**Background**
Laboratories keep large numbers of 0.5 ml sample tubes in steel racks inside -80 °C freezers. The usual 52 mm high box wastes shelf space on such short tubes. We need a low cardboard freezer box with a hinged lid and 100 cells. It is a cheap, everyday product, and a badly soiled one is thrown away. We expect to sell 100,000 a year.

**Goals**
- Hold 100 closed tubes, ten by ten, each found by its row and column. A tube is 7.9 mm across the body, 10 mm across the rim and 31 mm long with its cap.
- A tube may lean, but its cap must not enter the next cell.
- With the lid open, every cell is free from straight above and the lid stays open unaided.
- The lid stays shut when a full box is held upside down, yet opens with no more than 5 N at its front edge.
- The other hand needs at least 10 mm of the base's height to hold.
- A small spill among the tubes can be washed off the cell divisions.

**Constraints**
- Footprint 133 x 133 mm, within 1 mm, for rack bays from 135 mm wide. Height at most 40 mm.
- Empty mass at most 100 g.
- Ten full boxes stand squarely on one another. Allow 30 N on the lowest lid, with no load on the tubes.
- Use from -80 °C to 40 °C, with condensation on the outside and wiping with 70% ethanol. No soaking or autoclaving.
- The maker is a paper-goods shop that cuts flat sheet and glues by hand round forming blocks. It cannot crease or groove heavy board.

**Design reasoning**

**What the freezer and the tubes fix**

The footprint is given, so every layer of wall comes out of the room for tubes. Ten 10 mm rims need 100 mm, plus divisions and room to lift. In height, a tube is 31 mm upright and about 31.7 mm at its highest corner when it leans.

A filled tube weighs about 1 g, so 100 weigh 1 N. With the box's own 0.8 N, a full box is about 1.8 N and ten are 18 N. The 30 N allowance covers that.

**Layout: a low tray under a three-sided lid**

1. **Lid joined at the rear.** A loose lift-off lid is simpler, but the brief asks for a hinge. I put the crease at the top rear edge of the base. A rear skirt below that crease would swing into the rear wall, so the lid has skirts on the front and two sides only. The front skirt swings outward as it rises and clears the base.

2. **Lid 23 mm deep, box 36 mm high.** A full-depth lid would leave nothing to hold. This one leaves a 13 mm band of base. The floor takes 1.3 mm and the lid 1.4 mm, which leaves 33.3 mm inside and 1.6 mm over a leaning tube.

3. **Width, from outside in.** Each lid side takes 1.2 mm of board and 0.3 mm for coverings, so the skirts stand 130 mm apart at the top. The base is 128.6 mm across its sides, about 0.6 mm clear of each skirt at the rim. Inside the base, 125.4 mm remains between the turned-in edges, which gives ten cells at 12.5 mm pitch.

4. **A square base.** The bare floor is 128 x 128 mm, so one wall size serves all four sides. The base sits flush at the rear, and the spare length falls at the front as a 3 mm gap behind the front skirt. A fingertip can catch the skirt's edge there.

**Stiff trays from board that this shop cannot crease**

5. **Separate panels, glued square.** A scored one-piece blank would save gluing, but this shop cannot crease, and unscored chipboard cracks when folded. I cut the 1.2 mm white-lined chipboard through at every fold and butt-glue it. Paper tape 19 mm wide ties each wrapped corner, and a glued paper wrap makes each tray one shell.

6. **Board thickness.** The boards total 71 cm³, or 50 g at 0.7 g/cm³. The same panels in 2 mm board would weigh 83 g and bring the box to about 117 g, over the limit.

7. **Wraps of 0.1 mm varnished paper.** The varnish sheds condensation and should stand wiping with ethanol. The edges turn in 12 mm over the rims to cover the cut board, where water would enter first. Glue lands stay unvarnished. The base wrap is printed with A to J along its front and 1 to 10 along its right side, 12.5 mm apart and in line with the cells.

**Holding the lid shut without a catch**

8. **Leaning side skirts.** A tuck flap or magnet adds work or parts. Parallel skirts with 0.6 mm clearance would not grip at all. I lean the side skirts in by 1.85°, so they clear the rim and pinch the walls by 0.12 mm at their lower edges. The slanted ends of the front skirt set the lean.

9. **Force.** I estimate 2.8 N of pinch a side. At friction 0.4 that gives 2 x 2.8 x 0.4 = 2.2 N, mostly near the front corners, or about 2 N at the front edge. Upside down, tubes, grid and lid weigh 1.0 + 0.28 + 0.25 N, and half of that, about 0.8 N, acts at the front edge. Most of the grip ends after about 9° of opening, when the front ends of the side skirts rise past the rim.

10. **Woven tape hinge, 0.1 mm thick.** It has 18 mm laps on the lid's bare board and on the base's rear wall. The tape leans 15° forward as it climbs the lid's rear edge, so the lid can turn 194.5° and rest its front edge on the bench.

**One hundred cells that lift out together**

11. **Eighteen identical strips of 0.5 mm PP sheet.** Card strips would soak up a spill. A moulded insert needs a tool and a trade this shop lacks. Nine strips have slots up and nine have slots down, leaving 12 mm cells. The box walls close the outer ones.

12. **30 mm high, to stop the rim.** With 20 mm strips a tube would lean about 18° and put its cap more than 3 mm into the next cell. On a 28 mm strip it could still rest its body, with its cap about 0.9 mm over. Two such caps, one from either side, would leave only 10.2 mm for a 10 mm rim. The underside of the rim is never more than 29 mm above the floor, so a 30 mm strip always meets the rim. A tube then leans about 10° at most between two strips, and its cap passes the strip's near face by less than 0.1 mm, well within the strip's 0.5 mm. The last 2 mm of height cost about 2 g and leave only 1 mm of cap to grip. The cap of a leaning tube dips level with the strip it touches, so lifting such tubes must be tried with forceps in a full box.

13. **Barbed slots.** Plain half-slots would let one upper strip pull out alone. A barb in each slot catches a notch in the crossing strip, so the grid lifts out whole. PP takes glue badly, and none is needed.

**Making 100,000 a year**

- Boards, walls and skirts: steel-rule die cutting, in one thickness with straight edges.
- Stays: paper tape cut to length and folded down the middle.
- Wraps: printed and varnished flat, die-cut, then folded round the trays. Turn-ins are mitred so that they do not pile up at the corners.
- Hinge: die-cut from woven tape.
- Strips: die-cut, with solid punches for the slots. One shape serves both directions.
- Bought in: chipboard, printed paper, paper tape, woven tape, PP sheet and glue. There are no bought components.

**Assembly**

1. Glue the four walls on the floor round a forming block, then fix the four stays.
2. Glue on the base wrap: front and rear with their ears first, then the sides, then the turn-ins.
3. Stand nine strips in a comb jig with slots up, press nine across them until they lock, and lower the grid into the base.
4. Build the lid on its block with two stays. Press the hinge leaf on the bare top, then wrap the lid.
5. Set the lid on the base and roll the free hinge leaf on to the rear wall.
6. Check the swing, opening force and size.

**Check against the brief**

| Target | Verdict |
|---|---|
| 133 x 133 mm, at most 40 mm high | Met: 133 x 133 x 36 mm |
| 100 tubes with 10 mm rims | Met: 12 mm cells; at least 11.5 mm at the walls with the grid pushed over and shrunk at -80 °C |
| Found by row and column | Met: the base wrap's print carries A to J on its front and 1 to 10 on its right side, in line with the cells |
| Cap stays out of the next cell | Met: the 30 mm strips stop every rim, and a cap reaches less than 0.1 mm over a strip 0.5 mm thick |
| Cells free, lid stays open | Met: 194.5°, resting on the bench |
| Shut upside down | To be tested: about 2 N against 0.8 N |
| Opens at 5 N or less | To be tested: about 2 N |
| 10 mm to hold | Met: 13 mm |
| Washable divisions | Met: the PP grid lifts out |
| At most 100 g | Met: about 84 g (board 50, grid 28, paper and tape about 6), which leaves 16 g for glue |
| 30 N stack | Met for square stacking: 30 N over 609 mm² of wall edge is 0.05 MPa, and 33 mm walls of 3,000 MPa board buckle near 3 MPa; the 1.3 N of tubes and grid in the box above sags the lid under 0.2 mm of the 1.6 mm free |
| -80 °C, condensation, ethanol | To be tested: glue, tape and varnish |
| Cheap | Not shown: sheet, print, strip cutting and hand gluing must be costed before release |

**Weak spots**

- The 0.12 mm pinch is smaller than the scatter of die-cut board. The forming blocks must set it, and samples must be measured. Stiff board and joints could take the opening force just past 5 N. Scaled from my estimate, only 0.05 to 0.3 mm of pinch both holds the lid upside down and opens within 5 N. This stays open: if samples scatter more widely, the lid needs looser skirts and a catch such as a tuck flap.
- The lid is safe under boxes stacked wall over wall, not under a hand in the middle. For board of 3,000 MPa, 30 N spread over the panel would sag it about 4 mm, on to the tubes. The buyer has yet to say whether the 30 N may be spread like that. If it may, the base walls must grow by the 4 mm of height still allowed, which gives 5.6 mm over a leaning tube.
- Caps stand only 1 mm above the grid. In a full box they need forceps, not fingertips.
- The board inside is not varnished, so a large spill spoils the box.
- One strip a stroke means 1.8 million strokes a year.

design.py (build123d, millimetres) builds the pieces and their assembly, and ends with product, the parts list, where each made piece names the folder of its shop programs. Its other words: bodies: what moves as one, the first standing still; joins: how the copies of a body hold; joints: a tree, each at 0 in the pose drawn; after: joints that move first; holds_by: the pair that keeps a setting, or hand, or load; lifts_off: kept on by its weight, or free to be pulled out; flexible: thin and springy; stops: copies that meet at the end of a range; order: each copy with the way it comes from, and how far; show: about six seconds of the product at work; comes_out: pulls right out; prop: only held or worked on; flexes: a piece that bends as the hinge; bends: pressed aside as the other moves; in_place: wound, tied or threaded where it sits; carries: the load of its use; yearly: how many are made in a year; spec: the ratings, loads, sizes and flows of such a product.

FILE: design.py
"""Cardboard freezer box: a paper-wrapped base, a three-skirted lid on a cloth hinge, and a PP grid of 100 cells."""
from math import asin, degrees, radians, tan

from build123d import *

SIZE = 133  # cryobox footprint, for rack bays of 135 to 140
HEIGHT = 36
LID_DEPTH = 23
BASE_SIZE = 128  # over the bare board
SETBACK = 1.2  # the side skirts end short of the rear
TOE = 1.85  # degrees; the side skirts lean in, clear the base's rim by 0.6, and pinch its walls by 0.12

# The die has no scoring rule: the boards are cut through at each fold and glued square
BOARD = 1.2  # white-lined chipboard
PAPER = 0.1  # wraps and stay tape
GLUE = 0.05  # between the lid's boards
EDGE_R = 0.3  # outside of the wrap, tight on the board's edges
TURN_IN = 12
MITRE = 1.5  # turn-ins end short of the corners
EAR = 12  # lap of the wrap round a corner
STAY_TAPE = 19
MARGIN = 0.6  # stays, ears and turn-ins end short of the rim and of each other

HINGE = 0.1  # woven tape
HINGE_LENGTH = 120  # on the base; it covers the lid's whole rear edge
HINGE_LEAF = 18  # each glued lap
HINGE_MITRE = 17  # on the corners of the lid's leaf
HINGE_RAKE = 15  # degrees, across the lid's rear edge, so that the lid can lie back on the bench
HINGE_R = 2 * HINGE  # outside of its folds
HINGE_ROOM = 0.5  # behind the lid's board

CELLS = 10
PITCH = 12.5  # cells 12 square
STRIP = 0.5
STRIP_LENGTH = 124  # 1.4 less than the base is inside
STRIP_HEIGHT = 30  # meets the rim of a leaning vial, so that its cap stays out of the next cell
STRIP_R = 1.5
SLOT = 0.6
SLOT_DEPTH = STRIP_HEIGHT / 2 + 0.2
SLOT_MOUTH = 3
SLOT_RELIEF = 9  # depth of the slope that faces the barb, where the crossing strip bends aside
BARB_RAMP, BARB_DEPTH = 2.2, 3.8  # from the mouth; the barb reaches right across the slot
NOTCH, NOTCH_DEPTH = 3, 4  # in the plain edge; it takes the crossing strip's barb

VIAL_D, VIAL_RIM, VIAL_LENGTH = 7.9, 10, 30  # standard tube 0.5
VIAL_TIP, VIAL_CONE, VIAL_CAP, VIAL_WALL = 3, 12, 1, 0.7
VIAL_LEAN = 9.5  # degrees; its cone rests on one strip and its rim on the next
VIAL_FOOT = 3.4  # from the first strip to the edge of the tip that it stands on

MID = PAPER / 2
FLOOR = PAPER + BOARD
CEILING = PAPER + HINGE + BOARD  # the wraps are drawn flat over tapes and ears
FOOT = EDGE_R + PAPER  # where stays and ears begin
BASE_HEIGHT = HEIGHT - CEILING  # the lid's board lies on the rim
BASE_HALF = BASE_SIZE / 2
BASE_END = BASE_HALF + 2 * PAPER  # over stay and wrap
BASE_SPAN = BASE_END - EDGE_R  # half of a flat side
BASE_X = -SIZE / 2 + HINGE + BASE_END
LID_FRONT = SIZE / 2 - 2 * PAPER  # board, under stay and wrap
LID_SIDE = SIZE / 2 - 3 * PAPER  # board, under stay, ear and wrap
LID_REAR = SIZE / 2 - HINGE_ROOM
LID_SPAN = SIZE / 2 - EDGE_R
SKIRT_END = SIZE / 2 - SETBACK - EDGE_R  # where the wrap turns round the skirt's rear end
SKIRT_REAR = SIZE / 2 - SETBACK - 2 * PAPER  # board
SKIRT_FOOT = CEILING + GLUE
SKIRT_HEIGHT = LID_DEPTH - 2 * PAPER - SKIRT_FOOT
HINGE_RISE = BOARD + HINGE / 2  # from the crease to the middle of the lid's leaf
HINGE_RUN = HINGE_RISE * tan(radians(HINGE_RAKE))
GRID = [(i - CELLS / 2) * PITCH for i in range(1, CELLS)]
SLOT_OUTLINE = [(-SLOT_MOUTH / 2, 0), (-SLOT / 2, -SLOT_RELIEF), (-SLOT / 2, -SLOT_DEPTH), (SLOT / 2, -SLOT_DEPTH),
                (SLOT / 2, -BARB_DEPTH), (-SLOT / 2, -BARB_DEPTH), (-SLOT / 2, -BARB_RAMP), (SLOT_MOUTH / 2, 0)]
VIAL_AT = Pos(BASE_X + STRIP / 2 + VIAL_FOOT, -PITCH / 2, FLOOR) * Rot(0, VIAL_LEAN, 0) * Pos(-VIAL_TIP / 2, 0, 0)
FROM_CORNER, FROM_FOOT = (Align.MIN, Align.MIN), (Align.CENTER, Align.MIN)


def toed(way):
    """Leans what stands on the lid's +y side (way 1) or -y side (way -1) in, about the wrap's fold."""
    fold = Pos(0, way * LID_SPAN, EDGE_R)
    return fold * Rot(way * TOE, 0, 0) * fold.inverse()


def panel(length, width, align=Align.CENTER):
    """A plain rectangle of chipboard."""
    with BuildPart() as board:
        with BuildSketch():
            Rectangle(length, width, align=align)
        extrude(amount=BOARD)
    return board.part


def make_base_board():
    return panel(BASE_SIZE, BASE_SIZE)


def make_base_wall():
    """Four stand on the floor, each butting against the next."""
    return panel(BASE_SIZE - BOARD, BASE_HEIGHT - 2 * PAPER - FLOOR, FROM_CORNER)


def make_lid_board():
    return panel(LID_REAR + LID_FRONT, 2 * LID_SIDE, (Align.MIN, Align.CENTER))


def make_side_skirt():
    return panel(SKIRT_REAR + LID_FRONT - BOARD, SKIRT_HEIGHT, FROM_CORNER)


def make_front_skirt():
    """Its slanted ends set the lean of the side skirts."""
    with BuildPart() as board:
        with BuildSketch():
            Trapezoid(2 * (LID_SIDE - GLUE), SKIRT_HEIGHT, 90 - TOE, align=FROM_FOOT)
        extrude(amount=BOARD)
    return board.part


def folded(path, radius=EDGE_R, thickness=PAPER):
    """Section of a folded sheet, from its middle line and the outside radius of its folds."""
    with BuildSketch() as section:
        with BuildLine():
            FilletPolyline(*path, radius=radius - thickness / 2)
        trace(line_width=thickness)
    return section.sketch


def stay(height):
    """Tape that ties two walls together; the corner of the board is the z axis"""
    with BuildPart() as tape:
        with BuildSketch(Plane.XY.offset(FOOT)):
            add(folded([(MID, -STAY_TAPE / 2), (MID, MID), (-STAY_TAPE / 2, MID)], EDGE_R - PAPER))
        extrude(amount=height - MARGIN - FOOT)
    return tape.part


def make_base_stay():
    return stay(BASE_HEIGHT)


def make_lid_stay():
    return stay(LID_DEPTH)


def dish(rear, front, side, rear_wall):
    """The floor of a wrap, with three or four edges turned up."""
    with BuildPart() as floor:
        with Locations((-rear, -side)):
            Box(front + rear, 2 * side, 2 * EDGE_R, align=Align.MIN)
        folds = floor.edges().group_by(Axis.Z)[0].sort_by(Axis.X)
        fillet(folds if rear_wall else folds[1:], EDGE_R)
        top, back = floor.faces().sort_by(Axis.Z)[-1], floor.faces().sort_by(Axis.X)[0]
        offset(amount=-PAPER, openings=[top] if rear_wall else [top, back])
        split(bisect_by=Plane.XY.offset(EDGE_R + PAPER / 4), keep=Keep.BOTTOM)
    return floor.part


def flap(board, layers, height, start, end):
    """One side of a wrap, facing +x, so many papers outside the board: up the wall, over the rim and turned in."""
    outside, inside = board + layers * PAPER, board - BOARD - PAPER
    path = [(outside - MID, EDGE_R), (outside - MID, height - MID),
            (inside + MID, height - MID), (inside + MID, height - TURN_IN)]
    with BuildPart() as side:
        with BuildSketch(Plane.XZ.offset(-start)):
            add(folded(path))
        extrude(amount=start - end)
        with BuildSketch(Plane.XY.offset(height)):  # mitres
            for y, inset in ((start, start + MITRE), (end, end - MITRE)):
                Polygon((outside - EDGE_R, y), (inside + EDGE_R, inset), (inside, inset), (inside, y), align=None)
        extrude(amount=TURN_IN, dir=(0, 0, -1), mode=Mode.SUBTRACT)
    return side.part


def ear(board, span, height):
    """The +y end of a front or rear flap, which laps round the corner under the side flap."""
    x, y = board + 2 * PAPER - MID, span + EDGE_R - MID
    with BuildPart() as lap:
        with BuildSketch(Plane.XY.offset(FOOT)):
            add(folded([(x, y - EAR), (x, y), (x - EAR, y)]))
        extrude(amount=height - MARGIN - FOOT)
    return lap.part


def make_base_wrap():
    with BuildPart() as wrap:
        add(ear(BASE_HALF, BASE_SPAN, BASE_HEIGHT))
        mirror(about=Plane.XZ)
        mirror(about=Plane.YZ)
        add(dish(BASE_END, BASE_END, BASE_END + PAPER, rear_wall=True))
        for layers, angle in ((2, 0), (3, 90)):
            with PolarLocations(0, 2, start_angle=angle):
                add(flap(BASE_HALF, layers, BASE_HEIGHT, -BASE_SPAN, BASE_SPAN))
    return wrap.part


def make_lid_wrap():
    """At the rear it ends on the hinge's leaf."""
    x, outside, inside = MID - SKIRT_END - EDGE_R, SIZE / 2 - MID, LID_SIDE - BOARD - MID
    span, taper = LID_SPAN - PAPER, (LID_DEPTH - 2 * EDGE_R) * tan(radians(TOE))
    with BuildPart() as side:
        add(flap(LID_SIDE, 3, LID_DEPTH, -LID_SPAN, SKIRT_END), rotation=(0, 0, 90))
        add(ear(LID_FRONT, span, LID_DEPTH))
        with Locations((-LID_REAR, SIZE / 2 - PAPER, EDGE_R)):  # covers the edge of the top behind the skirt
            Box(LID_REAR - SKIRT_END, PAPER, CEILING - EDGE_R, align=Align.MIN)
        with Locations((-SKIRT_END, inside - MID, 0)):  # the turn-ins lie side by side, in one layer
            Box(TURN_IN + MARGIN, PAPER, LID_DEPTH - EDGE_R, align=Align.MIN, mode=Mode.SUBTRACT)
        with BuildSketch(Plane.XY.offset(CEILING + PAPER)):  # turn-in at the skirt's rear end
            add(folded([(x + TURN_IN, outside), (x, outside), (x, inside), (x + TURN_IN, inside)]))
        extrude(amount=LID_DEPTH - MARGIN - CEILING - PAPER)
    with BuildPart() as wrap:
        add(toed(1) * side.part)
        mirror(about=Plane.XZ)
        add(dish(LID_REAR, SIZE / 2, SIZE / 2, rear_wall=False))
        add(flap(LID_FRONT, 2, LID_DEPTH, taper - span, span - taper))
        with BuildSketch(Plane.YZ.offset(SIZE / 2)):
            with Locations((0, EDGE_R)):
                Trapezoid(2 * span, LID_DEPTH - 2 * EDGE_R, 90 - TOE, align=FROM_FOOT)
        extrude(amount=-PAPER)
    return wrap.part


def make_hinge():
    """One leaf between the lid's board and its wrap, one down the base's rear wall; the y axis is the crease"""
    mid = HINGE / 2
    path = [(mid, -HINGE_LEAF), (mid, 0), (mid + HINGE_RUN, HINGE_RISE), (mid + HINGE_RUN + HINGE_LEAF, HINGE_RISE)]
    with BuildPart() as hinge:
        with BuildSketch(Plane.XZ):
            add(folded(path, HINGE_R, HINGE))
        extrude(amount=LID_SIDE, both=True)
        with Locations((0, HINGE_LENGTH / 2, -HINGE_LEAF), (0, -LID_SIDE, -HINGE_LEAF)):
            Box(HINGE_ROOM, LID_SIDE - HINGE_LENGTH / 2, HINGE_LEAF + HINGE, align=Align.MIN, mode=Mode.SUBTRACT)
        chamfer(hinge.edges().filter_by(Axis.Z).group_by(Axis.X)[-1], HINGE_MITRE)
    return hinge.part


def make_divider_strip():
    """Nine stand with their slots up, and nine cross them with their slots down and lock"""
    with BuildPart() as strip:
        with BuildSketch():
            RectangleRounded(STRIP_LENGTH, STRIP_HEIGHT, STRIP_R)
            with Locations([(x, STRIP_HEIGHT / 2) for x in GRID]):
                Polygon(*SLOT_OUTLINE, align=None, mode=Mode.SUBTRACT)
            with Locations([(x, -STRIP_HEIGHT / 2) for x in GRID]):
                Rectangle(NOTCH, NOTCH_DEPTH, align=FROM_FOOT, mode=Mode.SUBTRACT)
        extrude(amount=STRIP / 2, both=True)
    return strip.part


def make_vial():
    """The user's 0.5 ml tube, with a plain cap"""
    r, rim, tip, top = VIAL_D / 2, VIAL_RIM / 2, VIAL_TIP / 2, VIAL_LENGTH + VIAL_CAP
    with BuildPart() as vial:
        with BuildSketch(Plane.XZ):
            Polygon((0, 0), (tip, 0), (r, VIAL_CONE), (r, VIAL_LENGTH - VIAL_CAP), (rim, VIAL_LENGTH - VIAL_CAP),
                    (rim, top), (0, top), (0, VIAL_LENGTH), (r - VIAL_WALL, VIAL_LENGTH), (r - VIAL_WALL, VIAL_CONE),
                    (tip - VIAL_WALL, VIAL_WALL), (0, VIAL_WALL), align=None)
        revolve(axis=Axis.Z)
    return vial.part


if __name__ == "__main__":
    base, lid = Pos(BASE_X, 0, 0), Location((0, 0, HEIGHT), (180, 0, 0))
    corners = [base * Rot(0, 0, a) for a in (0, 90, 180, 270)]
    grid = base * Pos(0, 0, FLOOR + STRIP_HEIGHT / 2)
    wall, skirt, strip = make_base_wall(), make_side_skirt(), make_divider_strip()
    base_stay, lid_stay = make_base_stay(), make_lid_stay()
    assembly = Compound(children=[
        base * Pos(0, 0, PAPER) * make_base_board(),  # Base board-1
        *[at * Pos(-BASE_HALF, BASE_HALF, FLOOR) * Rot(90, 0, 0) * wall for at in corners],  # Base wall
        *[at * Pos(BASE_HALF, BASE_HALF) * base_stay for at in corners],  # Base stay
        base * make_base_wrap(),  # Base wrap-1
        lid * Pos(-LID_REAR, 0, CEILING - BOARD) * make_lid_board(),  # Lid board-1
        lid * Pos(LID_FRONT - BOARD, 0, SKIRT_FOOT) * Rot(90, 90, 0) * make_front_skirt(),  # Front skirt-1
        lid * toed(1) * Pos(-SKIRT_REAR, LID_SIDE, SKIRT_FOOT) * Rot(90, 0, 0) * skirt,  # Side skirt-1
        lid * toed(-1) * Pos(-SKIRT_REAR, BOARD - LID_SIDE, SKIRT_FOOT) * Rot(90, 0, 0) * skirt,  # Side skirt-2
        lid * toed(1) * Pos(LID_FRONT, LID_SIDE) * lid_stay,  # Lid stay-1
        lid * toed(-1) * Pos(LID_FRONT, -LID_SIDE) * Rot(0, 0, -90) * lid_stay,  # Lid stay-2
        lid * make_lid_wrap(),  # Lid wrap-1
        Pos(-SIZE / 2, 0, BASE_HEIGHT) * make_hinge(),  # Hinge-1
        *[grid * Pos(0, y) * Rot(90, 0, 0) * strip for y in GRID],  # Divider strip
        *[grid * Pos(x, 0) * Rot(0, 0, 90) * Rot(-90, 0, 0) * strip for x in GRID],  # Divider strip
        VIAL_AT * make_vial(),  # Vial-1
    ])

OPEN = round(180 + degrees(asin((BASE_HEIGHT - CEILING) / SIZE)), 1)  # the lid's front edge lies on the bench
AJAR = 120  # all cells are uncovered; a hand holds the lid here
PICK = 40  # lifts the vial clear of the rim
WALLS = [f"Base wall-{i}" for i in (1, 2, 3, 4)]
SIDE_SKIRTS = ["Side skirt-1", "Side skirt-2"]
SKIRTS = ["Front skirt-1", *SIDE_SKIRTS]
BASE_STAYS = {"Base stay-1": [1, 1, 0], "Base stay-2": [-1, 1, 0], "Base stay-3": [-1, -1, 0], "Base stay-4": [1, -1, 0]}
LID_STAYS = {"Lid stay-1": [1, -1, 0], "Lid stay-2": [1, 1, 0]}
STRIPS = [f"Divider strip-{i + 1}" for i in range(2 * len(GRID))]
LOWER, UPPER = STRIPS[:len(GRID)], STRIPS[len(GRID):]
BLUE = "#5b9be6 varnished paper"
FRONT_EDGE = [SIZE / 2, 0, HEIGHT - LID_DEPTH + 2]
LID_GRIP = {"joint": "lid", "grip": "Lid wrap-1", "at": FRONT_EDGE, "hold": "Base wrap-1",
            "by": ["Hinge-1", ["Lid wrap-1", "Base wrap-1"]], "source": "worked: weight, and a pinch of 2.8 N a side at friction 0.4"}
VIAL_GRIP = {"joint": "vial", "grip": "Vial-1", "at": list((VIAL_AT * Pos(0, 0, VIAL_LENGTH)).position),
             "hold": "Base wrap-1", "by": [], "source": "worked"}

product = {
    "name": "Cardboard freezer box, 1 inch, 100 cells",
    "yearly": 100000,
    # The wraps' paper comes printed and varnished in the flat, with its back and its glue lands bare
    # The base wrap's print has A to J on the front and 1 to 10 on the right side, in line with the cells
    # The wraps are flexible only until they are glued to their boards
    "pieces": {
        "Base board": {"folder": "base_board", "material": "card", "finish": "white paper"},
        "Base wall": {"folder": "base_wall", "material": "card", "finish": "white paper"},
        "Base stay": {"folder": "base_stay", "material": "card", "finish": "white paper"},
        "Base wrap": {"folder": "base_wrap", "material": "card", "finish": BLUE, "flexible": True},
        "Lid board": {"folder": "lid_board", "material": "card", "finish": "white paper"},
        "Front skirt": {"folder": "front_skirt", "material": "card", "finish": "white paper"},
        "Side skirt": {"folder": "side_skirt", "material": "card", "finish": "white paper"},
        "Lid stay": {"folder": "lid_stay", "material": "card", "finish": "white paper"},
        "Lid wrap": {"folder": "lid_wrap", "material": "card", "finish": BLUE, "flexible": True},
        "Hinge": {"folder": "hinge", "material": "fabric", "finish": "#5b9be6 fabric", "flexible": True},
        "Divider strip": {"folder": "divider_strip", "material": "PP", "finish": "white plastic"},
        "Vial": {"bought": "microcentrifuge tube 0.5 ml", "material": "PP", "finish": "white plastic",
                 "grams": 0.5, "prop": True},
    },
    "bodies": {"base": ["Base board-1"], "lid": ["Lid board-1", *SKIRTS, *LID_STAYS, "Lid wrap-1"], "vial": ["Vial-1"]},
    "joins": [
        *[[name, other, "glue"] for i, name in enumerate(WALLS) for other in (WALLS[i - 1], "Base board-1", "Base wrap-1")],
        *[[tape, other, "glue"] for i, tape in enumerate(BASE_STAYS) for other in (WALLS[i - 1], WALLS[i], "Base wrap-1")],
        *[[name, other, "glue"] for name in SKIRTS for other in ("Lid board-1", "Lid wrap-1")],
        *[[name, "Front skirt-1", "glue"] for name in SIDE_SKIRTS],
        *[[tape, other, "glue"] for tape, side in zip(LID_STAYS, SIDE_SKIRTS) for other in (side, "Front skirt-1", "Lid wrap-1")],
        ["Base wrap-1", "Base board-1", "glue"], ["Lid wrap-1", "Lid board-1", "glue"],
        *[["Hinge-1", other, "glue"] for other in ("Lid board-1", "Lid wrap-1", "Base wrap-1")],  # all on bare faces
        *[[upper, lower, "snap"] for upper in UPPER for lower in LOWER],
        *[[name, "Base board-1", "rests"] for name in STRIPS],  # the grid lifts out whole
    ],
    "joints": [
        {"name": "lid", "type": "hinge", "on": "base", "moves": "lid", "at": [-SIZE / 2, 0, BASE_HEIGHT], "axis": [0, -1, 0],
         "range": [0, OPEN], "flexes": "Hinge-1", "holds_by": "hand"},
        {"name": "vial", "type": "slide", "on": "base", "moves": "vial", "at": list(VIAL_AT.position), "axis": [0, 0, 1],
         "range": [0, PICK], "comes_out": True, "lifts_off": True, "after": {"lid": AJAR}},
    ],
    "bends": [["Lid wrap-1", "Base wrap-1"]],  # the side skirts give, and their friction keeps the lid shut
    "stops": [{"joint": "lid", "at": 0, "between": ["Lid board-1", "Base wrap-1"]},
              {"joint": "vial", "at": 0, "between": ["Vial-1", "Base board-1"]}],
    "order": [
        {"put": ["Base board-1"]},
        *[{"put": [name], "from": [0, 0, 1], "travel": 40} for name in WALLS],  # round a forming block
        *[{"put": [name], "from": way, "travel": 20} for name, way in BASE_STAYS.items()],
        {"put": ["Base wrap-1"], "in_place": "wound"},  # glued flat; its folds are made round the tray
        {"group": "grid", "steps": [{"put": LOWER}, {"put": UPPER, "from": [0, 0, 1], "travel": 32}]},  # in a comb jig
        {"put": ["@grid"], "from": [0, 0, 1], "travel": 40},
        {"put": ["Vial-1"], "from": [0, 0, 1], "travel": PICK},  # the user loads it later, with the lid open
        {"group": "lid", "steps": [
            {"put": ["Lid board-1"]},
            *[{"put": [name], "from": [0, 0, -1], "travel": 30} for name in SKIRTS],
            *[{"put": [name], "from": way, "travel": 20} for name, way in LID_STAYS.items()],
            {"put": ["Hinge-1"], "from": [0, 0, 1], "travel": 30},  # its leaf is pressed on the bare top
            {"put": ["Lid wrap-1"], "in_place": "wound"}]},  # folded round like the base's
        {"put": ["@lid"], "from": [0, 0, 1], "travel": 30},  # the free leaf is rolled on to the rear wall from outside
    ],
    "show": [{"move": {"lid": AJAR}, "seconds": 1.8}, {"move": {"vial": PICK}, "seconds": 1.2},
             {"move": {"vial": 0}, "seconds": 1.2}, {"move": {"lid": 0}, "seconds": 1.8}],
    "carries": [{"on": ["Lid wrap-1"], "newtons": 30}],  # a stack of ten or more full boxes
    "spec": {
        "size": [SIZE, SIZE, HEIGHT],
        "grams": 84,
        "range_c": [-80, 40], "meets": ["water", "ethanol"],  # condensation and wiping, no soaking
        "wetted": [],  # the sample stays in its vial
        "mates": [],
        "acts": [
            {"act": "slide out of the rack", "mate": "freezer rack", "grip": "Lid wrap-1", "at": FRONT_EDGE,  # hooked behind it
             "from": 0, "to": 135, "hold": "rack", "by": ["friction on the shelf", "ice"],
             "curve": [[0, 0], [0.5, 2], [2, 0.3], [135, 0.3]], "source": "friction worked, frost estimated"},
            {"act": "lift", "mate": "bench", "grip": "Base wrap-1", "at": [BASE_X, -BASE_END, (HEIGHT - LID_DEPTH) / 2],
             "from": 0, "to": 50, "by": [], "curve": [[0, 0.8], [50, 0.8]], "source": "worked"},
            {"act": "open the lid", **LID_GRIP, "from": 0, "to": OPEN,
             "curve": [[0, 2.1], [6, 1.6], [9, 1.5], [11, 0.4], [20, 0.2], [45, 0.12], [90, 0.01], [135, -0.06], [OPEN, -0.1]]},
            {"act": "tube from hole", **VIAL_GRIP, "from": 0, "to": PICK, "curve": [[0, 0.005], [PICK, 0.005]]},
            {"act": "tube into hole", **VIAL_GRIP, "from": PICK, "to": 0, "curve": [[PICK, -0.005], [0, -0.005]]},
            {"act": "close the lid", **LID_GRIP, "from": OPEN, "to": 0,
             "curve": [[OPEN, 0.1], [135, 0.06], [90, -0.01], [45, -0.06], [20, -0.06], [11, 0.1], [9, 1.3], [6, 1.3], [0, 1.9]]},
        ],
    },
}
